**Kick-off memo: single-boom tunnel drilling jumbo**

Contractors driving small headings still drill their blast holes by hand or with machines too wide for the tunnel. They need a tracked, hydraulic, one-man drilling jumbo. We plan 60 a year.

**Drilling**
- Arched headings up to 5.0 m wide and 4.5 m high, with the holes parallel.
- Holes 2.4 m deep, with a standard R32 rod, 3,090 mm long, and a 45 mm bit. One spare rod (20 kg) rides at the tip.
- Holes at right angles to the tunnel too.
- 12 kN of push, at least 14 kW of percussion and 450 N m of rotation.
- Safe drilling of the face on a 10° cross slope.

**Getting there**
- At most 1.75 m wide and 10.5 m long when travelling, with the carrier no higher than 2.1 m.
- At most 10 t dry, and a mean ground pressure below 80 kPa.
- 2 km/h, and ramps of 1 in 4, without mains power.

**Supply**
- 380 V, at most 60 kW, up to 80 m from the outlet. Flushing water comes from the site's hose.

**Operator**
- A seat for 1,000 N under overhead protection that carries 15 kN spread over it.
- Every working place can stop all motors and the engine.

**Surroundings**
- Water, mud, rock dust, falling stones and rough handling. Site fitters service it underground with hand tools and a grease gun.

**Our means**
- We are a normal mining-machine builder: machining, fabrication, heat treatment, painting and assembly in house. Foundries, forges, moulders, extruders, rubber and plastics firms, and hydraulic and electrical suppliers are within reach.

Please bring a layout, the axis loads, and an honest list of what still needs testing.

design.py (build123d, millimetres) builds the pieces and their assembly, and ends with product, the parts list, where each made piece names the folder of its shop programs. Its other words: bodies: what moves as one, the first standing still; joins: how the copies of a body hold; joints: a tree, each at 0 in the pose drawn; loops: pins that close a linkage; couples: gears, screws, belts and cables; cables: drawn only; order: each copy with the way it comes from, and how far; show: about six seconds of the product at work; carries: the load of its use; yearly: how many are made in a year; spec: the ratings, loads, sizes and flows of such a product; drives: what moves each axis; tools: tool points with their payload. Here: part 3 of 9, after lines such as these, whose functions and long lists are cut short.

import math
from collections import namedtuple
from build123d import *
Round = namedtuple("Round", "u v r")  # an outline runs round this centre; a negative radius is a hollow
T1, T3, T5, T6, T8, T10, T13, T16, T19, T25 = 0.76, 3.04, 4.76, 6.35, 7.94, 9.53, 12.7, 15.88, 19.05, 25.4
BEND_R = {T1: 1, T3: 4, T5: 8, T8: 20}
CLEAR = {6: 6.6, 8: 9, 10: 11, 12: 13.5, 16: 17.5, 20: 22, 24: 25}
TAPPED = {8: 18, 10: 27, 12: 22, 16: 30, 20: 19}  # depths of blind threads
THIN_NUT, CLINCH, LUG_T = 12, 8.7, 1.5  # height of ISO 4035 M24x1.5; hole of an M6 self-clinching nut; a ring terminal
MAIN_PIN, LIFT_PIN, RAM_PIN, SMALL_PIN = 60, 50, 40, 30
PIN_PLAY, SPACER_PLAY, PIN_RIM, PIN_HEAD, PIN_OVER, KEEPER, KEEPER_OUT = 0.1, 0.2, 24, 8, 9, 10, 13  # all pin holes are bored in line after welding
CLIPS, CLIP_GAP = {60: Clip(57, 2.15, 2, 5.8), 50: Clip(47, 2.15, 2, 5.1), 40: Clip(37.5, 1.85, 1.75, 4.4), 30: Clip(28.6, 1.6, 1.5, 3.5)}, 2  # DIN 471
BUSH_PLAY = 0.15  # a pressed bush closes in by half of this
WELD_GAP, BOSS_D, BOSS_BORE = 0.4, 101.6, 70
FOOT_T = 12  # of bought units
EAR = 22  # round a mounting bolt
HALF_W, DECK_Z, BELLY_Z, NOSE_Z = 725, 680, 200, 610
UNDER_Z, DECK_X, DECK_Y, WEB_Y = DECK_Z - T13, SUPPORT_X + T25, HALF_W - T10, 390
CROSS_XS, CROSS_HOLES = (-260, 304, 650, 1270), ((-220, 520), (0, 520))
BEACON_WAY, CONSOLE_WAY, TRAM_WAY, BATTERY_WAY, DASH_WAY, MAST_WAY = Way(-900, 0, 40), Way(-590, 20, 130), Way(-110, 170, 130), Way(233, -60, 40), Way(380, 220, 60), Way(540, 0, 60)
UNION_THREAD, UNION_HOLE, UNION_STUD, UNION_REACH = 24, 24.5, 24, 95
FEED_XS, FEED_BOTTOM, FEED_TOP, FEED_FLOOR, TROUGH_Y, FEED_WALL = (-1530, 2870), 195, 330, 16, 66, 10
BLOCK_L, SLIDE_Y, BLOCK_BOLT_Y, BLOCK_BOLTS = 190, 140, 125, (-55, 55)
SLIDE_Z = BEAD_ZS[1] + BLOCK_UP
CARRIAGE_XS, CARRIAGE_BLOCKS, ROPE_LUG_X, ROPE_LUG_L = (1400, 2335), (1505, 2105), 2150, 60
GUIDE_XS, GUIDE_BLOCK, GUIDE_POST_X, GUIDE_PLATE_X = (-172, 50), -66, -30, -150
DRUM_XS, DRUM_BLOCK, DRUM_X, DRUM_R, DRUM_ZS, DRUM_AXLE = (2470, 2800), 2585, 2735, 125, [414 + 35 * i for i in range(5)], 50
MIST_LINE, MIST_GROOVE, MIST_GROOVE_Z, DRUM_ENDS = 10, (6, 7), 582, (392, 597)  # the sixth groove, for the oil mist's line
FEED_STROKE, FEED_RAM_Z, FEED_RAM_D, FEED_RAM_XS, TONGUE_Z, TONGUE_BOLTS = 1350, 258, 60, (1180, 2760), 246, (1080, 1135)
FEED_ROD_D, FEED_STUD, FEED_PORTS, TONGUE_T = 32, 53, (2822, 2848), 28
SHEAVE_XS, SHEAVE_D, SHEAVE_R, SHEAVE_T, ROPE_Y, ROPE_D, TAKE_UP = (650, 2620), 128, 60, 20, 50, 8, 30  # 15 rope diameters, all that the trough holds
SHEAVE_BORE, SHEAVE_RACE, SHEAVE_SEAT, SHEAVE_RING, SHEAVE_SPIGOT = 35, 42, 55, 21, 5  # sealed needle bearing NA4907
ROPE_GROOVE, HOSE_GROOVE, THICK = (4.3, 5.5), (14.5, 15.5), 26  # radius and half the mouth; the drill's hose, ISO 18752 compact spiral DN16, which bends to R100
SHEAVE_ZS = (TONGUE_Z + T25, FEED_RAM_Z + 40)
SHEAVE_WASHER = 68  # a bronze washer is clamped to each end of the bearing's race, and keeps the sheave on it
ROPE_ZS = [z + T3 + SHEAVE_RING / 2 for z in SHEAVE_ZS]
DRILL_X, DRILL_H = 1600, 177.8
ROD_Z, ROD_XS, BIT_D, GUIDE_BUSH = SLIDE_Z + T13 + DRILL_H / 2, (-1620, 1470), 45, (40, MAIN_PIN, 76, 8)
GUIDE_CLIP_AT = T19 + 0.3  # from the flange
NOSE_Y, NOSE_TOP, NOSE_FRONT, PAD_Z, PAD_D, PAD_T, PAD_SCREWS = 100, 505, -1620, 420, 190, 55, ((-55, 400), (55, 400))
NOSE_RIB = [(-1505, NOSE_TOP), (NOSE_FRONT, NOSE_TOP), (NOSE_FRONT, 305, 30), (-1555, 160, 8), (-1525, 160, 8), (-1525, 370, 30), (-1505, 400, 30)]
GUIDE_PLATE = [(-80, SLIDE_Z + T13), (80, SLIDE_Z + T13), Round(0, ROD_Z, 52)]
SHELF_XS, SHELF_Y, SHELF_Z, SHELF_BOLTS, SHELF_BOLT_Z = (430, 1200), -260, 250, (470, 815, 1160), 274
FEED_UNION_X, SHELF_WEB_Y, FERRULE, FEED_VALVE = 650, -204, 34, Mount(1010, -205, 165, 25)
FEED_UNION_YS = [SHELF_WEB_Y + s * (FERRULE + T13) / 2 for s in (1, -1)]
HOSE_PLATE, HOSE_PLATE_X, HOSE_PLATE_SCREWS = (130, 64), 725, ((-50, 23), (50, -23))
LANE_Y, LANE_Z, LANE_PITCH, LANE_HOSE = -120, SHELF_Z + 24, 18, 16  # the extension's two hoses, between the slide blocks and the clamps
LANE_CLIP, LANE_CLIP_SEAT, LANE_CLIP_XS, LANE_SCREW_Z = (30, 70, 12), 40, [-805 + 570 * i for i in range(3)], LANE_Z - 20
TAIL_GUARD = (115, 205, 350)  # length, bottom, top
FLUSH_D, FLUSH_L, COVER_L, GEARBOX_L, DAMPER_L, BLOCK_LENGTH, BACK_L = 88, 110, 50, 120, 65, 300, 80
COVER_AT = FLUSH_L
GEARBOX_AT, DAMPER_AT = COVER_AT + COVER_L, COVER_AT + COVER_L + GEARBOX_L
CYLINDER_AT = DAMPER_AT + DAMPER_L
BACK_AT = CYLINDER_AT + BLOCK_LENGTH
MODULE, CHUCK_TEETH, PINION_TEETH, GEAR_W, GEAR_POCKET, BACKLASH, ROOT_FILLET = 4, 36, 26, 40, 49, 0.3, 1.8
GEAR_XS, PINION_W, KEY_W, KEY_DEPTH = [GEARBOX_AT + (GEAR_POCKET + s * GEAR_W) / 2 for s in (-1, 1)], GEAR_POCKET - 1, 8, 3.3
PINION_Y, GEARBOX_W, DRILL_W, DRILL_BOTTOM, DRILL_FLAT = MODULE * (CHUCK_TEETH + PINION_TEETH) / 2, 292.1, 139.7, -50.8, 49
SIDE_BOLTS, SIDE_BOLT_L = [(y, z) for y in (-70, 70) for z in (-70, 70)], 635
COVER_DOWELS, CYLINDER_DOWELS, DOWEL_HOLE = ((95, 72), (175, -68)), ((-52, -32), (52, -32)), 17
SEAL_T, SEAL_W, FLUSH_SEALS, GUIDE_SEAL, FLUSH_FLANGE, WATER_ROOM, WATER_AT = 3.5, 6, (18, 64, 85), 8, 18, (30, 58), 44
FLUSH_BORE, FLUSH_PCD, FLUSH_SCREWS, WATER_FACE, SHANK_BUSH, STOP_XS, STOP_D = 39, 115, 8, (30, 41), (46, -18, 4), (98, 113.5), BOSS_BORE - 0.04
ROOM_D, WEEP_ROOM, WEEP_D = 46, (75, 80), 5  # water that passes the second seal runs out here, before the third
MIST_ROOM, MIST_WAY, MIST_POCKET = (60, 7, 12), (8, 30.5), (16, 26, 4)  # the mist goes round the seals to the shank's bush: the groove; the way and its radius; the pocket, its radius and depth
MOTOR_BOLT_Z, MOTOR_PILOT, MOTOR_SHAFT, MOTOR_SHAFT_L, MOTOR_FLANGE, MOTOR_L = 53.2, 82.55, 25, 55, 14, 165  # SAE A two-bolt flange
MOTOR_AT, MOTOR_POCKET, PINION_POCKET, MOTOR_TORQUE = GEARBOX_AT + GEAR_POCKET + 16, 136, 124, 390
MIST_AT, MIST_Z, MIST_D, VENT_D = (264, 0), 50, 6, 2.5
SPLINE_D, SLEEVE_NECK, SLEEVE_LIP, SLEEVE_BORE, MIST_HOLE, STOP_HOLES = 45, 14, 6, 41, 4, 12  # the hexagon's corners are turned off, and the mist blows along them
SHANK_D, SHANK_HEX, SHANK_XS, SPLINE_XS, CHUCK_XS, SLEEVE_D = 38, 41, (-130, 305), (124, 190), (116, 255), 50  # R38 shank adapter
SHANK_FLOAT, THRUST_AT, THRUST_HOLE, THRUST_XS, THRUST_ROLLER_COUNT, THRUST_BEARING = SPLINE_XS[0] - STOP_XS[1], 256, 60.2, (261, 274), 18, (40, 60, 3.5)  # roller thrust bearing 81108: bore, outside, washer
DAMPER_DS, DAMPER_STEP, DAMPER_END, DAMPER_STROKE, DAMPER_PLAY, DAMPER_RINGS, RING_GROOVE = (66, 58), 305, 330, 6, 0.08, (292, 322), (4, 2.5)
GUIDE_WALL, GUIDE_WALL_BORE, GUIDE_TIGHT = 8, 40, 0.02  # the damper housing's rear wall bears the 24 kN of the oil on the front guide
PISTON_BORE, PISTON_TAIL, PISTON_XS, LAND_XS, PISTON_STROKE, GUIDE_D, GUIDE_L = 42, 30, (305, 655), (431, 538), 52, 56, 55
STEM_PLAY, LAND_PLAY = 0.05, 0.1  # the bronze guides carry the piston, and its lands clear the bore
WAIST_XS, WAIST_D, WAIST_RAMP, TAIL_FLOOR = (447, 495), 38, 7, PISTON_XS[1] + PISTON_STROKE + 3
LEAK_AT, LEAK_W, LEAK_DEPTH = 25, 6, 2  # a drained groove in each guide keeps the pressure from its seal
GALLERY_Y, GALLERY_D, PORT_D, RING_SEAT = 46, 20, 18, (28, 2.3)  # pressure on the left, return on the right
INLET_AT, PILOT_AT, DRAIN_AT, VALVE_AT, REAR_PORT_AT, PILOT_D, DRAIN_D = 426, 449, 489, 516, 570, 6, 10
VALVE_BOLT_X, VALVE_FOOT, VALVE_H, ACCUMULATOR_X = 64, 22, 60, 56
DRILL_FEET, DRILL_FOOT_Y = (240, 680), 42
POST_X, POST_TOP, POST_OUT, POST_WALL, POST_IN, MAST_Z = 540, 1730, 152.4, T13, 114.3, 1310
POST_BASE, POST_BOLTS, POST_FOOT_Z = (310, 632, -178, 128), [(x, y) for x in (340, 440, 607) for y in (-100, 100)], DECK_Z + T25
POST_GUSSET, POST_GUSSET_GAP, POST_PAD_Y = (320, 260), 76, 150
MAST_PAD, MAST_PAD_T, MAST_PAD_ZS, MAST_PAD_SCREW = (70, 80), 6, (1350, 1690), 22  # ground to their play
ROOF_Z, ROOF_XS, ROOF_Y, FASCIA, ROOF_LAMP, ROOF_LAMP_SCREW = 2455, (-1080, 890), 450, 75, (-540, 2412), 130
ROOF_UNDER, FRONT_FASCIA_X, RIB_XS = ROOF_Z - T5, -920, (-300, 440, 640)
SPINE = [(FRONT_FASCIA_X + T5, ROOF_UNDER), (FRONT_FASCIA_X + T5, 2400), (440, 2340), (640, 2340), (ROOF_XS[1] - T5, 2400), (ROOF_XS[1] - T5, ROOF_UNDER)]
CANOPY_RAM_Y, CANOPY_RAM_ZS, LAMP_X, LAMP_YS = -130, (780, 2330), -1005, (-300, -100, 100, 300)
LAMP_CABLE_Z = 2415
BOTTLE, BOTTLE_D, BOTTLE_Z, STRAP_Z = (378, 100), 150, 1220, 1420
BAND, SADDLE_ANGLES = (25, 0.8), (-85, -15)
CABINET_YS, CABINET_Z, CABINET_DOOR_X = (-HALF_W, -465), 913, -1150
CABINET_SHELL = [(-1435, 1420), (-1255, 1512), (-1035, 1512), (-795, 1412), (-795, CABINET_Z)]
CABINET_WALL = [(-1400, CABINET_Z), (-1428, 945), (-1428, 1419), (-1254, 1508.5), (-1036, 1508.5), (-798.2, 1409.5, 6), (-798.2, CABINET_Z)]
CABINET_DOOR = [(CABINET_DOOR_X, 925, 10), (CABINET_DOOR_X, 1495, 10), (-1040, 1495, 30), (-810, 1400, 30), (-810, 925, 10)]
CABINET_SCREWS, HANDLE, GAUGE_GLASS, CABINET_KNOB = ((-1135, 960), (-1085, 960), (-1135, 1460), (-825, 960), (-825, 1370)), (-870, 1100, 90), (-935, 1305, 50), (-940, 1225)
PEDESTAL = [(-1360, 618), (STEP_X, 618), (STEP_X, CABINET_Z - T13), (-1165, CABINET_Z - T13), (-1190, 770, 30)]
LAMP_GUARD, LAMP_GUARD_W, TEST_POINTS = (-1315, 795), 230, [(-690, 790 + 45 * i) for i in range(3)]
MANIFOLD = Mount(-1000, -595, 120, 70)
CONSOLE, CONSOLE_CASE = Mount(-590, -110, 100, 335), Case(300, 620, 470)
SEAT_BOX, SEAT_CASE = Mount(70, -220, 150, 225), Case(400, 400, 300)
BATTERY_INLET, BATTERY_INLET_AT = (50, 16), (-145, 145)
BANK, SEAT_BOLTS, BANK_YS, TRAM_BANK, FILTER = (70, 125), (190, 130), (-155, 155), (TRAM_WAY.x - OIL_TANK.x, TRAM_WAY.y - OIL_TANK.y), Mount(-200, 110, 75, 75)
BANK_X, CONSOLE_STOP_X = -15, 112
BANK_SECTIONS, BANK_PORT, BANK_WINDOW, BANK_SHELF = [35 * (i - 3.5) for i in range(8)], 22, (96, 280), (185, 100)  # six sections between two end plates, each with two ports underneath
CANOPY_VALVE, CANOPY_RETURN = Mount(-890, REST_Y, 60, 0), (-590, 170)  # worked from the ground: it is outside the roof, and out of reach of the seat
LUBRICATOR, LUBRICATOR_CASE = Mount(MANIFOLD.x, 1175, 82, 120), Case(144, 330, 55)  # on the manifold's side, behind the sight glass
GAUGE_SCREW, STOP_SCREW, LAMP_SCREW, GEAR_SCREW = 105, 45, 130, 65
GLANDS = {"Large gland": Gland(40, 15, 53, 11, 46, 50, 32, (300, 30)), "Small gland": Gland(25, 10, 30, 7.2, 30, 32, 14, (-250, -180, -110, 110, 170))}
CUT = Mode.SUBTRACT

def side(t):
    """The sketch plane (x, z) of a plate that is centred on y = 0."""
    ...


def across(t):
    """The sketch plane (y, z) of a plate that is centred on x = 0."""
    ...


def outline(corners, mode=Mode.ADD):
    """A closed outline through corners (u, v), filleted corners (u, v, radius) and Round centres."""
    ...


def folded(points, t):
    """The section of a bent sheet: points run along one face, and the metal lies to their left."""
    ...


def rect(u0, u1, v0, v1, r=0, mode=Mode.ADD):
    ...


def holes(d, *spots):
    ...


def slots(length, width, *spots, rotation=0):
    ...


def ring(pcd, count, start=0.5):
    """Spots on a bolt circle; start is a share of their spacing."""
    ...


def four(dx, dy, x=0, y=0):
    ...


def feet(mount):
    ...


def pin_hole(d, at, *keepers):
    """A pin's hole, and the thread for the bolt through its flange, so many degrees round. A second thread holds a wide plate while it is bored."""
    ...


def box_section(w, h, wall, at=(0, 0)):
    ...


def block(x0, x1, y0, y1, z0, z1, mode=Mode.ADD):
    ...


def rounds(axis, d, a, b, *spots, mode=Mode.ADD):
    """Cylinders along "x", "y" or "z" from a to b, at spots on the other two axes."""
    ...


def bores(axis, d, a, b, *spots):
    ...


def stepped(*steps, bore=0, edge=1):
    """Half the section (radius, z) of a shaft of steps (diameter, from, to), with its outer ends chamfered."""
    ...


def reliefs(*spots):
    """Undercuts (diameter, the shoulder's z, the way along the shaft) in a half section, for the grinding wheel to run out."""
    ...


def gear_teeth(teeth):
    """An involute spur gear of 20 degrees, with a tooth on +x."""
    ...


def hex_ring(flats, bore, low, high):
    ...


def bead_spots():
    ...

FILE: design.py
def feed_unions():
    return [(FEED_UNION_YS[i % 2], z) for i, z in enumerate(DRUM_ZS)]


def hose_plate_screws():
    return [(HOSE_PLATE_X + dx, z + dz) for z in DRUM_ZS[1::2] for dx, dz in HOSE_PLATE_SCREWS]


def make_shelf_upright():
    top = MIST_GROOVE_Z + 24
    with BuildPart() as upright:
        with BuildSketch(across(T10)):
            outline([(SHELF_Y + T10, SHELF_Z + T10), (-155, SHELF_Z + T10), (-155, top, 15), (SHELF_Y + T10, top, 15)])
            holes(UNION_HOLE, *feed_unions())
            holes(GLANDS["Small gland"].thread, (FEED_UNION_YS[1], MIST_GROOVE_Z))
        extrude(amount=T10)
    return upright.part


def make_shelf_web():
    with BuildPart() as web:
        with BuildSketch(side(T13)):
            rect(FEED_UNION_X + T10 / 2, HOSE_PLATE_X + HOSE_PLATE[0] / 2, DRUM_ZS[0] - 6, DRUM_ZS[-1] + 6)
            holes(6, *hose_plate_screws())
        extrude(amount=T13)
    return web.part


def make_hose_plate():
    with BuildPart() as plate:  # clamps an outer hose's ferrule to the web
        with BuildSketch():
            RectangleRounded(*HOSE_PLATE, 6)
            holes(CLEAR[6], *HOSE_PLATE_SCREWS)
        extrude(amount=T5)
    return plate.part


def make_hose_clip():
    (length, deep, rim), wall = LANE_CLIP, -TROUGH_Y - FEED_WALL
    with BuildPart() as clip:
        with BuildSketch(across(length)):
            rect(wall - deep, wall, LANE_SCREW_Z - rim, LANE_Z + rim, 3)
            holes(LANE_HOSE, *four(LANE_PITCH / 2, 0, LANE_Y, LANE_Z))
        extrude(amount=length)
        bores("y", CLEAR[6], wall - deep, wall, (0, LANE_SCREW_Z))
        bores("y", 12, wall - deep, wall - LANE_CLIP_SEAT, (0, LANE_SCREW_Z))
    return clip.part


def make_shelf_cheek():
    with BuildPart() as cheek:
        with BuildSketch(side(T10)):
            outline([(490, SHELF_Z + T10), (790, SHELF_Z + T10), (790, 385, 10), (SHELF_XS[0], 385, 10)])
        extrude(amount=T10)
    return cheek.part


def make_feed_valve():
    with BuildPart() as valve:
        bolted_foot(FEED_VALVE.dx, FEED_VALVE.dy, 8)
        block(-135, 135, -40, 40, FOOT_T, 105)
        rounds("x", 34, 135, 200, (0, 75))
    return valve.part


def make_nose_plate():
    with BuildPart() as plate:
        with BuildSketch(across(T19)):
            rect(-NOSE_Y, NOSE_Y, 170, NOSE_TOP)
            holes(CLEAR[10], *bead_spots())
            holes(GUIDE_BUSH[1], (0, ROD_Z))
            holes(CLEAR[12], (ROPE_Y, ROPE_ZS[1]))
        extrude(amount=T19)
    return plate.part


def make_nose_rib():
    with BuildPart() as rib:
        with BuildSketch(side(T13)):
            outline(NOSE_RIB)
            holes(16, (-1530, 445), (-1590, 340))
        extrude(amount=T13)
    return rib.part


def make_nose_front():
    with BuildPart() as plate:
        with BuildSketch(across(T13)):
            rect(-NOSE_Y, NOSE_Y, 335, NOSE_TOP)
            holes(BIT_D + 11, (0, ROD_Z))
            holes(10, *PAD_SCREWS)
        extrude(amount=T13)
    return plate.part


def make_nose_cap():
    with BuildPart() as cap:
        with BuildSketch():
            rect(NOSE_FRONT + 5, -1500, -NOSE_Y - 20, NOSE_Y + 20, 12)
        extrude(amount=T13)
    return cap.part


def make_nose_pad():
    with BuildPart() as pad:
        with BuildSketch(Plane.XZ):
            outline([(0, 0), (PAD_D / 2, 0), (PAD_D / 2, PAD_T, 28), (0, PAD_T)])
        revolve(axis=Axis.Z)
        bores("z", BIT_D + 11, 0, PAD_T, (ROD_Z - PAD_Z, 0))
        bores("z", CLEAR[10], 0, PAD_T, *((z - PAD_Z, y) for y, z in PAD_SCREWS))
        bores("z", 20, 12, PAD_T, *((z - PAD_Z, y) for y, z in PAD_SCREWS))
    return pad.part


def make_guide_bush():
    bore, seat, flange, thick = GUIDE_BUSH
    clip = CLIPS[seat]
    with BuildPart() as bush:
        with BuildSketch(Plane.XZ):
            stepped((seat - 0.3, -26, 0), (flange, 0, thick), bore=bore)
            rect(clip.floor / 2, seat, -GUIDE_CLIP_AT - clip.groove, -GUIDE_CLIP_AT, mode=CUT)
        revolve(axis=Axis.Z)
    return bush.part


def make_tail_end_plate():
    with BuildPart() as plate:
        with BuildSketch(across(T19)):
            rect(-NOSE_Y, NOSE_Y, FEED_BOTTOM - 2, TAIL_GUARD[2] - T5 - 6, 6)
            holes(CLEAR[10], *bead_spots())
            holes(CLEAR[24], (0, FEED_RAM_Z))
            holes(CLEAR[12], (ROPE_Y, ROPE_ZS[0]))
        extrude(amount=T19)
    return plate.part


def make_tail_guard():
    length, bottom, top = TAIL_GUARD
    with BuildPart() as guard:
        with BuildSketch(Plane.YZ):
            folded([(NOSE_Y + T5, bottom), (NOSE_Y + T5, top), (-NOSE_Y - T5, top), (-NOSE_Y - T5, bottom)], T5)
        extrude(amount=length)
    return guard.part


def make_feed_barrel():
    front, rear = FEED_RAM_XS
    half = FEED_RAM_D / 2
    with BuildPart() as barrel:
        rounds("x", FEED_RAM_D - 2, front, rear, (0, FEED_RAM_Z))
        block(SHEAVE_XS[1] - 40, SHEAVE_XS[1] + 40, -half, half, FEED_RAM_Z - half, SHEAVE_ZS[1])
        block(TONGUE_BOLTS[0] - 30, front + 14, -half, half, TONGUE_Z - TONGUE_T, TONGUE_Z)
        bores("x", 50, front + 15, front + 45 + FEED_STROKE, (0, FEED_RAM_Z))
        bores("x", FEED_ROD_D + 0.1, front + 15, rear, (0, FEED_RAM_Z))
        bores("z", 16, TONGUE_Z - TONGUE_T, TONGUE_Z, *((x, 0) for x in TONGUE_BOLTS))
        bores("z", 16, SHEAVE_ZS[1] - 22.5, SHEAVE_ZS[1], (SHEAVE_XS[1], 0))
        bores("z", SHEAVE_BORE, SHEAVE_ZS[1] - SHEAVE_SPIGOT - 0.5, SHEAVE_ZS[1], (SHEAVE_XS[1], 0))
    return barrel.part


def make_feed_rod():
    tip = FEED_RAM_XS[0] + 15
    with BuildPart() as rod:
        rounds("x", 49.9, tip, tip + 30)
        rounds("x", FEED_ROD_D, tip, FEED_XS[1] - 30)
        block(FEED_XS[1] - 60, FEED_XS[1], -24, 24, -24, 24)  # oil enters here and runs through the rod
        rounds("x", 24, FEED_XS[1], FEED_XS[1] + FEED_STUD)
    return rod.part


def make_push_bar():
    with BuildPart() as bar:
        with BuildSketch():
            rect(GUIDE_POST_X - 35, TONGUE_BOLTS[1] + 30, -28, 28, 10)
            holes(CLEAR[16], *((x, 0) for x in TONGUE_BOLTS))
            holes(16, (SHEAVE_XS[0], 0))
            holes(12, (GUIDE_POST_X, 0))
        extrude(amount=T25)
        bores("z", SHEAVE_BORE, T25 - SHEAVE_SPIGOT - 0.5, T25, (SHEAVE_XS[0], 0))
    return bar.part


def make_sheave():
    seat, rim, middle, (radius, half) = SHEAVE_SEAT / 2 - 0.015, SHEAVE_D / 2, SHEAVE_T / 2, ROPE_GROOVE
    with BuildPart() as sheave:
        with BuildSketch(Plane.XZ):
            outline([(seat, 0), (rim, 0), (rim, middle - half), Round(SHEAVE_R, middle, -radius), (rim, middle + half), (rim, SHEAVE_T), (seat, SHEAVE_T)])
        revolve(axis=Axis.Z)
    return sheave.part


def make_ring(d, bore, length):
    """A ring or washer of a bought bearing."""
    with BuildPart() as race:
        with BuildSketch(Plane.XZ):
            stepped((d, 0, length), bore=bore, edge=0.5)
        revolve(axis=Axis.Z)
    return race.part


def make_sheave_washer():
    with BuildPart() as washer:
        with BuildSketch():
            Circle(SHEAVE_WASHER / 2)
            holes(SHEAVE_BORE + SPACER_PLAY, (0, 0))
        extrude(amount=T3)
    return washer.part


def make_sheave_post():
    head = SHEAVE_RING + 2 * T3
    with BuildPart() as post:
        with BuildSketch(Plane.XZ):
            stepped((SHEAVE_BORE - 0.04, -SHEAVE_SPIGOT, head), (SHEAVE_WASHER, head, SLIDE_Z - SHEAVE_ZS[1]), bore=CLEAR[16])
        revolve(axis=Axis.Z)
    return post.part


def make_guide_post():
    with BuildPart() as post:
        with BuildSketch(Plane.XZ):
            stepped((44, 0, SLIDE_Z - SHEAVE_ZS[0]), bore=CLEAR[12])
        revolve(axis=Axis.Z)
    return post.part


def make_rope_terminal(stud):
    with BuildPart() as terminal:
        with BuildSketch(Plane.XZ):
            stepped((12, -stud, 0), (18, 0, 55))
        revolve(axis=Axis.Z)
    return terminal.part


def block_bolts(*middles):
    return [(x + dx, s * BLOCK_BOLT_Y) for x in middles for s in (-1, 1) for dx in BLOCK_BOLTS]


def drill_feet():
    return [(DRILL_X + x, s * DRILL_FOOT_Y) for x in DRILL_FEET for s in (-1, 1)]


def make_carriage_plate():
    with BuildPart() as plate:
        with BuildSketch():
            rect(*CARRIAGE_XS, -SLIDE_Y - 6, SLIDE_Y + 6, 10)
            holes(CLEAR[12], *block_bolts(*CARRIAGE_BLOCKS))
            holes(CLEAR[16], *drill_feet())
        extrude(amount=T13)
    return plate.part


def make_rope_lug():
    with BuildPart() as lug:
        with BuildSketch(side(T25)):
            rect(-ROPE_LUG_L / 2, ROPE_LUG_L / 2, ROPE_ZS[0] - 14, SLIDE_Z)
        extrude(amount=T25)
        for s, z in zip((-1, 1), ROPE_ZS):
            bores("x", 12, s * ROPE_LUG_L / 2, s * (ROPE_LUG_L / 2 - TAPPED[12]), (0, z))
    return lug.part


def make_guide_slide():
    with BuildPart() as plate:
        with BuildSketch():
            rect(*GUIDE_XS, -SLIDE_Y - 6, SLIDE_Y + 6, 10)
            holes(CLEAR[12], *block_bolts(GUIDE_BLOCK), (GUIDE_POST_X, 0))
        extrude(amount=T13)
    return plate.part


def make_guide_plate():
    with BuildPart() as plate:
        with BuildSketch(across(T19)):
            outline(GUIDE_PLATE)
            holes(GUIDE_BUSH[1], (0, ROD_Z))
        extrude(amount=T19)
    return plate.part


def make_drum_slide():
    with BuildPart() as plate:
        with BuildSketch():
            outline([(DRUM_XS[0], -SLIDE_Y - 6, 10), (2700, -SLIDE_Y - 6, 20), (DRUM_XS[1], -50, 20), (DRUM_XS[1], 50, 20), (2700, SLIDE_Y + 6, 20), (DRUM_XS[0], SLIDE_Y + 6, 10)])
            holes(CLEAR[12], *block_bolts(DRUM_BLOCK))
            holes(CLEAR[16], (DRUM_X, 0), (SHEAVE_XS[1], 0))
        extrude(amount=T13)
    return plate.part


def make_drum_axle():
    bottom, top = DRUM_ENDS
    with BuildPart() as axle:
        with BuildSketch(Plane.XZ):
            stepped((75, SLIDE_Z + T13, bottom - 0.3), (DRUM_AXLE - 0.3, bottom - 0.3, top + 0.3))
        revolve(axis=Axis.Z)
        bores("z", 16, SLIDE_Z + T13, SLIDE_Z + T13 + 32)
        bores("z", 12, top - 26, top + 0.3)
    return axle.part


def make_drum_washer():
    with BuildPart() as washer:
        with BuildSketch():
            Circle(40)
            holes(CLEAR[12], (0, 0))
        extrude(amount=T6)
    return washer.part


def make_hose_drum():
    (bottom, top), sizes = DRUM_ENDS, [*((z, *HOSE_GROOVE) for z in DRUM_ZS), (MIST_GROOVE_Z, *MIST_GROOVE)]
    with BuildPart() as drum:
        with BuildSketch(Plane.XZ):
            grooves = [p for z, radius, half in sizes for p in ((DRUM_R, z - half), Round(DRUM_R - THICK / 2, z, -radius), (DRUM_R, z + half))]
            outline([(DRUM_AXLE / 2, bottom), (DRUM_R, bottom), *grooves, (DRUM_R, top), (DRUM_AXLE / 2, top)])
        revolve(axis=Axis.Z)
    return drum.part


# ---- Rock drill: the housings lie along x, where they sit behind the drill's nose


def make_flushing_head():
    (way_d, way_r), (pocket_d, pocket_r, pocket_depth) = MIST_WAY, MIST_POCKET
    with BuildPart() as head:
        with BuildSketch():
            stepped((FLUSH_D, SHANK_BUSH[1], FLUSH_L - FLUSH_FLANGE), (138, FLUSH_L - FLUSH_FLANGE, FLUSH_L), bore=FLUSH_BORE, edge=2)
        revolve(axis=Axis.Y)
        bores("y", *SHANK_BUSH)
        bores("y", STOP_D - 0.06, STOP_XS[0], FLUSH_L)
        bores("y", *MIST_ROOM)
        for room in (WATER_ROOM, WEEP_ROOM):
            bores("y", ROOM_D, *room)
        for y in FLUSH_SEALS:
            bores("y", SHANK_D + 2 * SEAL_T, y, y + SEAL_W)
        bores("x", WEEP_D, -FLUSH_D / 2, FLUSH_D / 2, (sum(WEEP_ROOM) / 2, 0))
        bores("y", pocket_d, STOP_XS[0] - pocket_depth, STOP_XS[0], (0, -pocket_r))
        bores("y", way_d, MIST_ROOM[1], STOP_XS[0], (0, -way_r))
        bores("y", CLEAR[10], FLUSH_L - FLUSH_FLANGE, FLUSH_L, *ring(FLUSH_PCD, FLUSH_SCREWS))
        bores("z", 20, SHANK_D / 2, FLUSH_D / 2, (0, WATER_AT))
        bores("z", *WATER_FACE, FLUSH_D / 2, (0, WATER_AT))  # ISO 9974 port M20x1.5
    return head.part


def make_shank_bush():
    with BuildPart() as bush:
        with BuildSketch(Plane.XZ):
            stepped((SHANK_BUSH[0] + 0.06, *SHANK_BUSH[1:]), bore=SHANK_D + 0.2, edge=0.8)
        revolve(axis=Axis.Z)
    return bush.part


def make_stop_ring():
    """Takes the shank's idle blows, and centres the flushing head in the gear cover."""
    with BuildPart() as stop:
        with BuildSketch(Plane.XZ):
            stepped((STOP_D, *STOP_XS), bore=SHANK_D + 0.5, edge=0.8)
        revolve(axis=Axis.Z)
        bores("z", MIST_HOLE, *STOP_XS, *ring(2 * MIST_POCKET[1], STOP_HOLES, 0))  # however it is pressed in, one lies over the mist's pocket
    return stop.part


def make_seal(d):
    with BuildPart() as seal:
        rounds("z", d + 2 * SEAL_T + 0.4, 0.9, SEAL_W - 0.9)
        bores("z", d - 0.8, 0, SEAL_W)
    return seal.part


def make_drill_port():
    with BuildPart() as port:
        with BuildSketch(Plane.XZ):
            stepped((20, -13, 0), (24, 0, 45), bore=14)
        revolve(axis=Axis.Z)
        hex_ring(25, 14, 0, 12)
    return port.part


def gearbox_block(start, length):
    with BuildSketch(Plane.YZ.offset(start)) as face:
        rect(-DRILL_H / 2, GEARBOX_W - DRILL_H / 2, -DRILL_H / 2, DRILL_H / 2)
    extrude(face.sketch, amount=length)


def dowel_holes(face, way, spots):
    bores("x", 10, face, face + way * DOWEL_HOLE, *spots)


def make_gear_cover():
    with BuildPart() as cover:
        gearbox_block(COVER_AT, COVER_L)
        bores("x", BOSS_BORE, COVER_AT, GEARBOX_AT)
        dowel_holes(GEARBOX_AT, -1, COVER_DOWELS)
        bores("x", 16, COVER_AT, GEARBOX_AT, *SIDE_BOLTS)
        bores("x", 10, COVER_AT, COVER_AT + TAPPED[10], *ring(FLUSH_PCD, FLUSH_SCREWS))
    return cover.part


def make_gear_housing():
    floor = GEARBOX_AT + GEAR_POCKET
    with BuildPart() as housing:
        gearbox_block(GEARBOX_AT, GEARBOX_L)
        bores("x", BOSS_BORE, GEARBOX_AT, THRUST_AT)
        bores("x", THRUST_HOLE, THRUST_AT, DAMPER_AT)
        bores("x", MODULE * (CHUCK_TEETH + 3), GEARBOX_AT, floor)
        bores("x", PINION_POCKET, GEARBOX_AT, floor, (PINION_Y, 0))
        bores("x", MOTOR_PILOT, floor, MOTOR_AT, (PINION_Y, 0))
        bores("x", MOTOR_POCKET, MOTOR_AT, DAMPER_AT, (PINION_Y, 0))
        bores("x", 12, floor, MOTOR_AT, *four(0, MOTOR_BOLT_Z, PINION_Y))
        bores("x", CLEAR[16], GEARBOX_AT, DAMPER_AT, *SIDE_BOLTS)
        bores("z", 16, -DRILL_H / 2, TAPPED[16] - DRILL_H / 2, *four(0, DRILL_FOOT_Y, DRILL_FEET[0]))
        dowel_holes(GEARBOX_AT, 1, COVER_DOWELS)
        dowel_holes(DAMPER_AT, -1, CYLINDER_DOWELS)
        bores("z", 20, DRILL_H / 2 - TAPPED[20], DRILL_H / 2, MIST_AT)  # oil mist enters over the thrust bearing, and blows on through the chuck; a branch oils the gears, and leaves by their vent
        bores("z", 12, 0, DRILL_H / 2, MIST_AT)
        bores("x", MIST_D, floor, MIST_AT[0], (0, MIST_Z))
        bores("y", VENT_D, -DRILL_H / 2, 0, (GEARBOX_AT + GEAR_POCKET / 2, 0))
    return housing.part


def make_damper_housing():
    floor = DAMPER_STEP + DAMPER_STROKE
    with BuildPart() as housing:
        block(DAMPER_AT, CYLINDER_AT, -DRILL_W / 2, DRILL_W / 2, DRILL_BOTTOM, DRILL_FLAT)
        bores("x", DAMPER_DS[0], DAMPER_AT, floor)
        bores("x", DAMPER_DS[1], floor, CYLINDER_AT - GUIDE_WALL)
        bores("x", GUIDE_WALL_BORE, floor, CYLINDER_AT)
        bores("x", RING_SEAT[0], CYLINDER_AT - RING_SEAT[1], CYLINDER_AT, *four(GALLERY_Y, 0))
        bores("x", PILOT_D, floor - DAMPER_STROKE / 2, CYLINDER_AT, (-GALLERY_Y, 0))  # from the pressure gallery to the damper's ring
        bores("y", DRAIN_D, -DRILL_W / 2, 0, (floor - DAMPER_STROKE / 2, 0))
        dowel_holes(DAMPER_AT, 1, CYLINDER_DOWELS)
        dowel_holes(CYLINDER_AT, -1, CYLINDER_DOWELS)
    return housing.part


def make_damper_piston():
    (large, small), (width, depth) = DAMPER_DS, RING_GROOVE
    with BuildPart() as damper:
        with BuildSketch(Plane.XZ):
            stepped((small - DAMPER_PLAY, THRUST_XS[1], DAMPER_AT), (large - DAMPER_PLAY, DAMPER_AT, DAMPER_STEP), (small - DAMPER_PLAY, DAMPER_STEP, DAMPER_END), bore=FLUSH_BORE)
            reliefs((small - DAMPER_PLAY, DAMPER_STEP, 1))
            for d, x in zip(DAMPER_DS, DAMPER_RINGS):
                rect(d / 2 - depth, d, x - width / 2, x + width / 2, mode=CUT)
        revolve(axis=Axis.Z)
    return damper.part


def make_damper_ring(d):
    with BuildPart() as o_ring:
        Torus((d - RING_GROOVE[1]) / 2, 1.5)
    return o_ring.part

def make_chuck():
    with BuildPart() as chuck:
        with BuildSketch(Plane.XY.offset(GEAR_XS[0])):
            gear_teeth(CHUCK_TEETH)
        extrude(amount=GEAR_W)
        with BuildSketch(Plane.XZ):
            stepped((MAIN_PIN - BUSH_PLAY, *CHUCK_XS))
            reliefs((MAIN_PIN - BUSH_PLAY, GEAR_XS[0], -1), (MAIN_PIN - BUSH_PLAY, GEAR_XS[1], 1))
        revolve(axis=Axis.Z)
        bores("z", SLEEVE_D, SPLINE_XS[1], CHUCK_XS[1])
        with BuildSketch(Plane.XY.offset(CHUCK_XS[0])):
            RegularPolygon(SHANK_HEX / 2 + 0.1, 6, major_radius=False)
        extrude(amount=SPLINE_XS[1] - CHUCK_XS[0], mode=CUT)
    return chuck.part


def make_thrust_sleeve():
    neck, flange = SPLINE_XS[1] + SLEEVE_NECK, CHUCK_XS[1] + 0.5
    with BuildPart() as sleeve:
        with BuildSketch(Plane.XZ):
            stepped((SPLINE_D + 1, SPLINE_XS[1], neck), (SLEEVE_D - 0.2, neck, flange), (THRUST_BEARING[1] - 1, flange, THRUST_XS[0]), bore=SHANK_D + 0.5, edge=0.5)
        revolve(axis=Axis.Z)
        bores("z", SLEEVE_BORE, SPLINE_XS[1] + SLEEVE_LIP, THRUST_XS[0])
        bores("x", MIST_HOLE, -SLEEVE_D, SLEEVE_D, (0, neck - MIST_HOLE))
    return sleeve.part


def make_thrust_bearing():
    """The housing's washer with the rollers, between which the mist passes."""
    bore, outside, washer = THRUST_BEARING
    roller, middle = THRUST_XS[1] - THRUST_XS[0] - 2 * washer, (bore + 2 + outside) / 4
    with BuildPart() as bearing:
        rounds("z", outside, -washer, 0)
        bores("z", bore + 2, -washer, 0)
        with Locations((0, 0, 0.05 - washer - roller / 2)), PolarLocations(middle, THRUST_ROLLER_COUNT):
            Cylinder(roller / 2, roller, rotation=(0, 90, 0))
    return bearing.part


def make_pinion():
    with BuildPart() as pinion:
        with BuildSketch():
            gear_teeth(PINION_TEETH)
            holes(MOTOR_SHAFT, (0, 0))
            rect(0, MOTOR_SHAFT / 2 + KEY_DEPTH, -KEY_W / 2, KEY_W / 2, mode=CUT)  # DIN 6885 key 8 x 7
        extrude(amount=PINION_W)
    return pinion.part


def make_rotation_motor():
    with BuildPart() as motor:
        with BuildSketch():
            outline([Round(8, 0, 42), Round(0, MOTOR_BOLT_Z, 13), Round(-8, 0, 42), Round(0, -MOTOR_BOLT_Z, 13)])
            holes(CLEAR[12], *four(0, MOTOR_BOLT_Z))
        extrude(amount=MOTOR_FLANGE)
        with BuildSketch(Plane.XY.offset(MOTOR_FLANGE)):
            RectangleRounded(96, 84, 36)
        extrude(amount=MOTOR_L - MOTOR_FLANGE)
        rounds("z", MOTOR_PILOT - 0.05, -6, 0)
        bores("z", MOTOR_SHAFT + 5.2, -6, MOTOR_FLANGE)
    return motor.part


def make_rotation_shaft():
    """Measured from the pinion's front face."""
    flange = MOTOR_AT - GEARBOX_AT - 0.5
    with BuildPart() as shaft:
        rounds("z", MOTOR_SHAFT - 0.02, flange - MOTOR_SHAFT_L, PINION_W)
        rounds("z", MOTOR_SHAFT + 5, PINION_W, flange + MOTOR_FLANGE - 0.2)
        block(0, MOTOR_SHAFT / 2 + 3, -3.98, 3.98, PINION_W - 35, PINION_W - 3)
    return shaft.part


def valve_bolts():
    return four(VALVE_BOLT_X, GALLERY_Y, VALVE_AT)


def drains():
    return DRAIN_AT, CYLINDER_AT + LEAK_AT, BACK_AT - LEAK_AT


def make_drill_cylinder():
    with BuildPart() as cylinder:
        block(CYLINDER_AT, BACK_AT, -DRILL_W / 2, DRILL_W / 2, DRILL_BOTTOM, DRILL_FLAT)
        bores("x", PISTON_BORE, CYLINDER_AT, BACK_AT)
        for x, way in ((CYLINDER_AT, 1), (BACK_AT, -1)):
            bores("x", GUIDE_D, x, x + way * GUIDE_L)
            dowel_holes(x, way, CYLINDER_DOWELS)
        bores("x", GALLERY_D, CYLINDER_AT, BACK_AT, *four(GALLERY_Y, 0))
        bores("y", PORT_D, -DRILL_W / 2, 0, (INLET_AT, 0))
        bores("y", 20, -DRILL_W / 2, -GALLERY_Y, (INLET_AT, 0))
        bores("y", DRAIN_D, 0, DRILL_W / 2, *((x, 0) for x in drains()))
        bores("z", PILOT_D, 0, DRILL_FLAT, (PILOT_AT, 0))
        bores("z", GALLERY_D, 0, DRILL_FLAT, (REAR_PORT_AT, 0))
        bores("z", PORT_D, 0, DRILL_FLAT, *four(0, GALLERY_Y, VALVE_AT))
        bores("z", 10, DRILL_FLAT - TAPPED[10], DRILL_FLAT, *valve_bolts())
    return cylinder.part


def make_gallery_plug():
    with BuildPart() as plug:
        with BuildSketch(Plane.XZ):
            stepped((DRAIN_D + 0.03, -12, 0), edge=0.5)
        revolve(axis=Axis.Z)
    return plug.part


def make_piston_guide(d):
    with BuildPart() as guide:
        with BuildSketch(Plane.XZ):
            stepped((GUIDE_D + GUIDE_TIGHT, 0, GUIDE_L), bore=d, edge=0.8)
        revolve(axis=Axis.Z)
        bores("z", d + 2 * SEAL_T, GUIDE_SEAL, GUIDE_SEAL + SEAL_W)
        bores("z", d + 2 * LEAK_DEPTH, LEAK_AT - LEAK_W / 2, LEAK_AT + LEAK_W / 2)
        with BuildSketch(Plane.XZ):
            rect(GUIDE_D / 2 - LEAK_DEPTH, GUIDE_D, LEAK_AT - LEAK_W / 2, LEAK_AT + LEAK_W / 2)
        revolve(axis=Axis.Z, mode=CUT)
        bores("x", LEAK_W - 1, 0, GUIDE_D, (0, LEAK_AT))
    return guide.part


def make_piston():
    front, rear = WAIST_XS
    with BuildPart() as piston:
        with BuildSketch(Plane.XZ):
            stepped((SHANK_D - STEM_PLAY, PISTON_XS[0], LAND_XS[0]), (PISTON_BORE - LAND_PLAY, *LAND_XS), (PISTON_TAIL - STEM_PLAY, LAND_XS[1], PISTON_XS[1]))
            outline([(PISTON_BORE / 2, front), (PISTON_BORE / 2, rear), (WAIST_D / 2, rear - WAIST_RAMP), (WAIST_D / 2, front + WAIST_RAMP)], CUT)
            reliefs((SHANK_D - STEM_PLAY, LAND_XS[0], -1), (PISTON_TAIL - STEM_PLAY, LAND_XS[1], 1))
        revolve(axis=Axis.Z)
    return piston.part


def make_back_head():
    end = BACK_AT + BACK_L
    with BuildPart() as head:
        block(BACK_AT, end, -DRILL_H / 2, DRILL_H / 2, -DRILL_H / 2, DRILL_H / 2)
        bores("x", SHANK_D + 4, BACK_AT, TAIL_FLOOR)
        bores("x", 6, BACK_AT, end)  # vents the piston's tail
        bores("x", CLEAR[16], BACK_AT, end, *SIDE_BOLTS)
        bores("x", PORT_D, BACK_AT, end, *four(GALLERY_Y, 0))
        bores("x", RING_SEAT[0], BACK_AT, BACK_AT + RING_SEAT[1], *four(GALLERY_Y, 0))
        bores("x", 20, end - TAPPED[20], end, *four(GALLERY_Y, 0))
        dowel_holes(BACK_AT, 1, CYLINDER_DOWELS)
        bores("z", 16, -DRILL_H / 2, TAPPED[16] - DRILL_H / 2, *four(0, DRILL_FOOT_Y, DRILL_FEET[1]))
    return head.part


def make_gallery_ring():
    with BuildPart() as o_ring:
        Torus(RING_SEAT[0] / 2 - 1.5, 1.5)
    return o_ring.part


def make_dowel(d=10, length=30):
    with BuildPart() as dowel:
        with BuildSketch(Plane.XZ):
            stepped((d, 0, length), edge=d / 10)
        revolve(axis=Axis.Z)
    return dowel.part


def make_side_bolt():
    with BuildPart() as bolt:
        rounds("z", 16, -SIDE_BOLT_L, 0)
    return bolt.part


def make_accumulator():
    with BuildPart() as vessel:
        with BuildSketch(Plane.XZ):
            outline([(0, -14), (12, -14), (12, 0), (20, 0), (20, 8), (55, 14, 14), (55, 55, 22), (10, 62), (10, 70), (0, 70)])
        revolve(axis=Axis.Z)
    return vessel.part


def make_shuttle_valve():
    with BuildPart() as valve:
        with BuildSketch():
            RectangleRounded(2 * (VALVE_BOLT_X + 16), 2 * (GALLERY_Y + 14), 6)
            holes(CLEAR[10], *four(VALVE_BOLT_X, GALLERY_Y))
        extrude(amount=VALVE_FOOT)
        block(-VALVE_BOLT_X - 16, VALVE_BOLT_X + 16, -32, 32, VALVE_FOOT, VALVE_H)
        bores("z", 24, VALVE_H - 18, VALVE_H, *four(ACCUMULATOR_X, 0))
    return valve.part


def make_shank():
    with BuildPart() as shank:
        hex_ring(SHANK_HEX, 10, *SPLINE_XS)
        rounds("z", SPLINE_D, *SPLINE_XS, mode=Mode.INTERSECT)
        rounds("z", SHANK_D, *SHANK_XS)
        bores("z", 10, SHANK_XS[0], WATER_AT + 11)
        bores("x", 10, -SHANK_D, SHANK_D, (0, WATER_AT + 6))
    return shank.part


def make_coupling():
    with BuildPart() as coupling:
        with BuildSketch(Plane.XZ):
            stepped((55, -80, 80), bore=32, edge=5)
        revolve(axis=Axis.Z)
        bores("z", SHANK_D, 0, 80)
    return coupling.part


def make_drill_rod():
    front, rear = ROD_XS
    with BuildPart() as rod:
        rounds("z", 32, front, rear)
        with BuildSketch(Plane.XY.offset(front + 90)):
            RegularPolygon(16.05, 6, major_radius=False)
        extrude(amount=rear - front - 180)
        bores("z", 10, front, rear)
    return rod.part


def make_bit():
    with BuildPart() as bit:
        with BuildSketch(Plane.XZ):
            outline([(3, -38), (BIT_D / 2 - 4, -38), (BIT_D / 2, -32), (20, -10), (20, 50), (16, 50), (16, 0), (3, 0)])
        revolve(axis=Axis.Z)
        with Locations(*((x, y, -37) for x, y in ring(26, 6))):
            Sphere(4.5)
    return bit.part


# ---- Canopy


def make_post_base():
    with BuildPart() as base:
        with BuildSketch():
            rect(*POST_BASE, 15)
            holes(CLEAR[20], *POST_BOLTS)
            holes(MAST_WAY.d + 30, MAST_WAY[:2])
        extrude(amount=T25)
    return base.part


def make_post_pad():
    with BuildPart() as pad:
        with BuildSketch():
            rect(CROSS_XS[1] + T13 / 2, CROSS_XS[2] - T13 / 2, -POST_PAD_Y, POST_PAD_Y)
            holes(20, *POST_BOLTS)
            holes(MAST_WAY.d + 30, MAST_WAY[:2])
        extrude(amount=T25)
    return pad.part


def make_post_gusset():
    (toe, high), face = POST_GUSSET, POST_X - POST_OUT / 2
    with BuildPart() as gusset:
        with BuildSketch(side(T13)):
            outline([(toe, 0), (face, 0), (face, high), (face - 15, high), (toe, 20)])
        extrude(amount=T13)
    return gusset.part


def make_canopy_post():
    screws = [(0, z + s * MAST_PAD_SCREW) for z in MAST_PAD_ZS for s in (-1, 1)]
    with BuildPart() as post:
        with BuildSketch(Plane.XY.offset(POST_FOOT_Z)):
            box_section(POST_OUT, POST_OUT, POST_WALL)
        extrude(amount=POST_TOP - POST_FOOT_Z)
        for axis in "xy":
            bores(axis, CLEAR[6], -POST_OUT, POST_OUT, *screws)
    return post.part


def make_mast_pad(t=MAST_PAD_T):
    with BuildPart() as pad:
        with BuildSketch():
            RectangleRounded(*MAST_PAD, 5)
            holes(6, *four(0, MAST_PAD_SCREW))
        extrude(amount=t)
    return pad.part


def make_canopy_mast():
    with BuildPart() as mast:
        with BuildSketch(Plane.XY.offset(MAST_Z)):
            box_section(POST_IN, POST_IN, T10)
        extrude(amount=ROOF_UNDER - MAST_Z)
        bores("x", 24, -POST_IN / 2, T10 - POST_IN / 2, (0, LAMP_CABLE_Z))  # the lamps' cable, which stays above the post
    return mast.part


def make_mast_foot():
    inside = POST_IN - 2 * T10 - WELD_GAP / 2
    with BuildPart() as foot:  # keeps the mast's end square where the lower pads bear
        with BuildSketch():
            RectangleRounded(inside, inside, T10)
            holes(MAST_WAY.d - 10, (0, 0))
        extrude(amount=T13)
    return foot.part


def canopy_lug(root):
    with BuildSketch(side(T13)) as lug:
        outline([(-43, root), (43, root), Round(0, 0, 42)])
        pin_hole(SMALL_PIN, (0, 0), 90)
    extrude(lug.sketch, amount=T13)


def make_post_lug():
    with BuildPart() as lug:
        canopy_lug(POST_FOOT_Z - CANOPY_RAM_ZS[0])
    return lug.part


def make_roof_lug():
    with BuildPart() as lug:
        canopy_lug(CANOPY_RAM_ZS[1] - ROOF_UNDER)
    return lug.part


def make_canopy_roof():
    with BuildPart() as roof:
        with BuildSketch(Plane.YZ.offset(ROOF_XS[0])):
            folded([(ROOF_Y, ROOF_Z - FASCIA), (ROOF_Y, ROOF_Z), (-ROOF_Y, ROOF_Z), (-ROOF_Y, ROOF_Z - FASCIA)], T5)
        extrude(amount=ROOF_XS[1] - ROOF_XS[0])
        with BuildSketch(side(2 * ROOF_Y)):
            outline([(ROOF_XS[0], ROOF_Z - 32), (ROOF_XS[0], ROOF_Z - FASCIA), (ROOF_XS[0] + 50, ROOF_Z - FASCIA)])
        extrude(amount=2 * ROOF_Y, mode=CUT)
    return roof.part


def make_canopy_fascia():
    y = ROOF_Y - T5
    with BuildPart() as fascia:
        with BuildSketch(across(T5)):
            outline([(-y, ROOF_Z - FASCIA), (y, ROOF_Z - FASCIA), (y, ROOF_UNDER, 9), (-y, ROOF_UNDER, 9)])
            holes(GLANDS["Small gland"].thread + 0.5, (0, LAMP_CABLE_Z))
        extrude(amount=T5)
    return fascia.part


def make_canopy_spine():
    with BuildPart() as spine:
        with BuildSketch(side(T10)):
            outline(SPINE)
            holes(6, *four(ROOF_LAMP_SCREW, 0, *ROOF_LAMP))
            holes(14, *four(20, 0, *ROOF_LAMP))
        extrude(amount=T10)
    return spine.part


def make_canopy_rib():
    with BuildPart() as rib:
        with BuildSketch(across(T6)):
            outline([(POST_IN / 2 + T10, ROOF_UNDER), (POST_IN / 2 + T10, 2375), (ROOF_Y - T5, 2400), (ROOF_Y - T5, ROOF_UNDER, 9)])
        extrude(amount=T6)
    return rib.part


def make_lamp_plate():
    with BuildPart() as plate:
        with BuildSketch():
            rect(ROOF_XS[0], FRONT_FASCIA_X, 15 - ROOF_Y, ROOF_Y - 15)
            holes(10, *((LAMP_X, y) for y in LAMP_YS))
        extrude(amount=T13)
    return plate.part


def make_roof_lamp():
    with BuildPart() as lamp:
        screwed_foot(ROOF_LAMP_SCREW, 0)
        with BuildSketch():
            rect(-115, 115, -60, 12, 10)
        extrude(amount=35)
    return lamp.part


def make_work_lamp():
    with BuildPart() as lamp:
        with BuildSketch(Plane.YZ.offset(-30)):
            rect(-50, 50, -125, -25, 18)
        extrude(amount=65)
        for y in range(-36, 37, 18):  # cooling ribs
            block(35, 50, y - 3, y + 3, -112, -38)
        rounds("z", 34, -26, 0)
        rounds("z", 10, 0, 12)
    return lamp.part


def make_lamp_lens():
    with BuildPart() as lens:
        with BuildSketch(Plane.YZ.offset(-36)):
            rect(-42, 42, -117, -33, 14)
        extrude(amount=6)
    return lens.part


def make_bottle_shelf():
    with BuildPart() as shelf:
        with BuildSketch():
            outline([Round(*BOTTLE, BOTTLE_D / 2 + 10), (POST_X - POST_OUT / 2, -20), (POST_X - POST_OUT / 2, 50)])
        extrude(amount=T6)
    return shelf.part


def make_bottle_saddle():
    r = BOTTLE_D / 2 + BAND[1]
    horns = [tuple(Vector(BOTTLE) + Vector(r - 10, 0).rotate(Axis.Z, angle))[:2] for angle in SADDLE_ANGLES]
    with BuildPart() as saddle:
        with BuildSketch():
            outline([*horns, (POST_X - POST_OUT / 2, 50), (POST_X - POST_OUT / 2, -20)])
            holes(2 * r, BOTTLE)
        extrude(amount=T6)
    return saddle.part


def make_bottle_band():
    """Its latch draws it shut round the bottle."""
    (wide, t), r = BAND, BOTTLE_D / 2
    with BuildPart() as band:
        with BuildSketch(Plane.XY.offset(-wide / 2)):
            Circle(r + t)
            outline([(-r + 8, -34), (-r - 10, -30, 4), (-r - 14, 14, 4), (-r - 4, 62), (-r - 1, 62), (-r - 4, 30), (-r + 8, 30)])  # over-centre latch
            holes(2 * r, (0, 0))
            rect(-r - 6, 0, -12, 0, mode=CUT)
        extrude(amount=wide)
    return band.part


def make_extinguisher():
    with BuildPart() as bottle:
        with BuildSketch(Plane.XZ):
            outline([(0, 0), (BOTTLE_D / 2, 0, 10), (BOTTLE_D / 2, 385, 55), (18, 400), (18, 450), (0, 450)])
        revolve(axis=Axis.Z)
        with BuildSketch(side(20)):
            outline([(15, 445), (15, 465), (-70, 485), (-72, 477), (-15, 452), (-70, 440), (-68, 432)])
        extrude(amount=20)
    return bottle.part


def make_beacon():
    with BuildPart() as beacon:
        with BuildSketch(Plane.XZ):
            outline([(0, -T13), (6, -T13), (6, 0), (36, 0), (36, 35), (31, 35), (29, 112, 10), (0, 112)])
        revolve(axis=Axis.Z)
    return beacon.part


# ---- Operator's place


def make_pedestal_side():
    with BuildPart() as plate:
        with BuildSketch(side(T10)):
            outline(PEDESTAL)
        extrude(amount=T10)
    return plate.part


def make_pedestal_wall():
    with BuildPart() as wall:
        with BuildSketch(across(T10)):
            rect(-DECK_Y, CABINET_YS[1], DECK_Z, CABINET_Z - T13)
            holes(12, *TEST_POINTS)
        extrude(amount=T10)
    return wall.part


def make_test_point():
    with BuildPart() as coupling:
        with BuildSketch(Plane.XZ):
            stepped((8, -25, -12), (12, -12, 0), (14, 0, 16), (20, 16, 38))
        revolve(axis=Axis.Z)
        hex_ring(17, 12, 0, 8)
    return coupling.part


def make_pedestal_top():
    with BuildPart() as top:
        with BuildSketch():
            rect(-1400, CABINET_SHELL[-1][0], *CABINET_YS)
            holes(12, *feet(MANIFOLD))
        extrude(amount=T13)
    return top.part


def make_lamp_guard():
    x, z = LAMP_GUARD
    with BuildPart() as guard:
        with BuildSketch(side(LAMP_GUARD_W)):
            folded([(PEDESTAL[3][0], z), (x, z), (x, DECK_Z)], T5)
        extrude(amount=LAMP_GUARD_W)
        with BuildSketch(Plane.YZ.offset(-1340)):
            with Locations(*((0, z) for z in (702, 727, 752))):
                SlotOverall(170, 14)
        extrude(amount=60, mode=CUT)
    return guard.part


def make_lamp_guard_cheek():
    x, z = LAMP_GUARD
    with BuildPart() as cheek:
        with BuildSketch(side(T5)):
            outline([(x, DECK_Z), (PEDESTAL[3][0], DECK_Z), (PEDESTAL[3][0], z), (x, z, BEND_R[T5] + T5)])
        extrude(amount=T5)
    return cheek.part


def make_cabinet_shell():
    depth = CABINET_YS[1] - CABINET_YS[0]
    with BuildPart() as shell:
        with BuildSketch(side(depth)):
            folded(CABINET_SHELL[::-1], T3)
        extrude(amount=depth)
    return shell.part


def make_cabinet_outer_wall():
    with BuildPart() as wall:
        with BuildSketch(side(T3)):
            outline(CABINET_WALL)
            rect(-1110, -850, 985, 1372, 20, CUT)
            holes(CLINCH, *CABINET_SCREWS)
        extrude(amount=T3)
    return wall.part


def make_cabinet_inner_wall():
    with BuildPart() as wall:
        with BuildSketch(side(T3)):
            outline(CABINET_WALL)
            rect(-1200, -880, 950, 1380, 40, CUT)  # the supply hoses enter here
        extrude(amount=T3)
    return wall.part


def make_cabinet_door():
    with BuildPart() as door:  # a screwed cover with a handle, without hinges
        with BuildSketch(side(T3)):
            outline(CABINET_DOOR)
            holes(CLEAR[6], *CABINET_SCREWS)
            holes(CLINCH, *four(0, HANDLE[2], *HANDLE[:2]), *four(0, GAUGE_GLASS[2], *GAUGE_GLASS[:2]), CABINET_KNOB)
            slots(70, 14, GAUGE_GLASS[:2], rotation=90)
        extrude(amount=T3)
    return door.part


def screwed_foot(dx, dy, rim=10):
    """The 4 mm foot of a small bought unit, for M6 screws."""
    with BuildSketch() as foot:
        RectangleRounded(2 * (dx + rim), 2 * (dy + rim), 6)
        holes(CLEAR[6], *four(dx, dy))
    extrude(foot.sketch, amount=4)


def bolted_foot(dx, dy, bolt=12, t=FOOT_T, spots=None):
    with BuildSketch() as foot:
        RectangleRounded(2 * (dx + 18), 2 * (dy + 18), 8)
        holes(CLEAR[bolt], *(spots or four(dx, dy)))
    extrude(foot.sketch, amount=t)


def make_door_handle():
    with BuildPart() as handle:
        screwed_foot(HANDLE[2], 0, 14)
        with BuildSketch(side(24)):
            rect(-78, 78, 0, 42, 14)
            rect(-60, 60, 4, 28, 8, CUT)
        extrude(amount=24)
    return handle.part


def make_sight_glass():
    with BuildPart() as glass:
        screwed_foot(GAUGE_GLASS[2], 0, 13)
        block(-40, 40, -9, 9, 4, 18)
    return glass.part


def make_door_knob():
    with BuildPart() as knob:
        rounds("z", 6, -8, 0)
        rounds("z", 26, 0, 24)
        with BuildSketch(Plane.XY.offset(20)):
            SlotOverall(80, 22)
        extrude(amount=14)
    return knob.part


def make_drilling_manifold():
    with BuildPart() as manifold:
        bolted_foot(MANIFOLD.dx, MANIFOLD.dy)
        block(-95, 95, -60, 60, FOOT_T, 440)
        rounds("x", 36, 95, 150, *four(28, 120, 0, 260))
        bores("y", 8, -60, TAPPED[8] - 60, *lubricator_screws())
    return manifold.part


def lubricator_screws():
    return [(x - MANIFOLD.x, z - CABINET_Z) for x, z in feet(LUBRICATOR)]


def make_lubricator():
    x, y, deep = LUBRICATOR_CASE.length / 2, LUBRICATOR_CASE.width / 2, LUBRICATOR_CASE.height
    with BuildPart() as lubricator:
        bolted_foot(LUBRICATOR.dx, LUBRICATOR.dy, 8, T6)
        block(-x, x, -y, y, 0, deep)
        rounds("y", 12, 60, y, (GAUGE_GLASS[0] - LUBRICATOR.x, deep))  # level tube
        rounds("y", 40, y, y + 22, (20, deep / 2))  # filler
    return lubricator.part


def case_half(case):
    """Two walls of a sheet metal case; a second copy, turned round, closes it."""
    x, y = case.length / 2, case.width / 2
    with BuildSketch() as walls:
        folded([(-x, y - T3), (-x, -y), (x, -y)], T3)
    extrude(walls.sketch, amount=case.height)


def case_base(mount, case):
    RectangleRounded(2 * max(mount.dx + EAR, case.length / 2 + 6), 2 * max(mount.dy + EAR, case.width / 2 + 6), 10)
    holes(CLEAR[12], *four(mount.dx, mount.dy))


def case_lid(case):
    RectangleRounded(case.length + 8, case.width + 8, 10)


def make_console_half():
    with BuildPart() as half:
        case_half(CONSOLE_CASE)
        bores("x", 90, -CONSOLE_CASE.length / 2, T3 - CONSOLE_CASE.length / 2, (-200, 180))
    return half.part


def make_console_base():
    with BuildPart() as base:
        with BuildSketch():
            case_base(CONSOLE, CONSOLE_CASE)
            rect(-120, 120, -270, 270, 20, CUT)
        extrude(amount=T6)
    return base.part


def make_console_lid():
    with BuildPart() as lid:
        with BuildSketch():
            case_lid(CONSOLE_CASE)
            holes(12, *(p for y in BANK_YS for p in four(*BANK, BANK_X, y)))
            with Locations(*((BANK_X, y) for y in BANK_YS)):
                RectangleRounded(*BANK_WINDOW, 10, mode=CUT)
            holes(6, *four(0, STOP_SCREW, CONSOLE_STOP_X))
            holes(22, (CONSOLE_STOP_X, 0))
        extrude(amount=T13)
    return lid.part


def spool_lever(y):
    rounds("x", 26, -75, 70, (y, 55))
    rounds("z", 10, 55, 175, (62, y))
    with Locations((62, y, 185)):
        Sphere(14)


def make_valve_bank():
    with BuildPart() as bank:
        bolted_foot(*BANK)
        for y in BANK_SECTIONS:
            block(-50, 50, y - 17, y + 17, FOOT_T, 85)
            bores("z", 22, 0, 16, *four(BANK_PORT, 0, 0, y))  # ISO 9974 ports M22x1.5
        for y in BANK_SECTIONS[1:-1]:
            spool_lever(y)
    return bank.part


def make_canopy_valve():
    with BuildPart() as valve:
        bolted_foot(0, CANOPY_VALVE.dx, 8)
        block(-50, 50, -42, 42, 0, 85)
        spool_lever(0)
    return valve.part


def make_seat_box_half():
    with BuildPart() as half:
        case_half(SEAT_CASE)
        with BuildSketch(Plane.YZ.offset(-SEAT_CASE.length / 2)):
            with Locations(BATTERY_INLET_AT):
                SlotOverall(*BATTERY_INLET, rotation=90)  # air for the batteries
        extrude(amount=T3, mode=CUT)
    return half.part
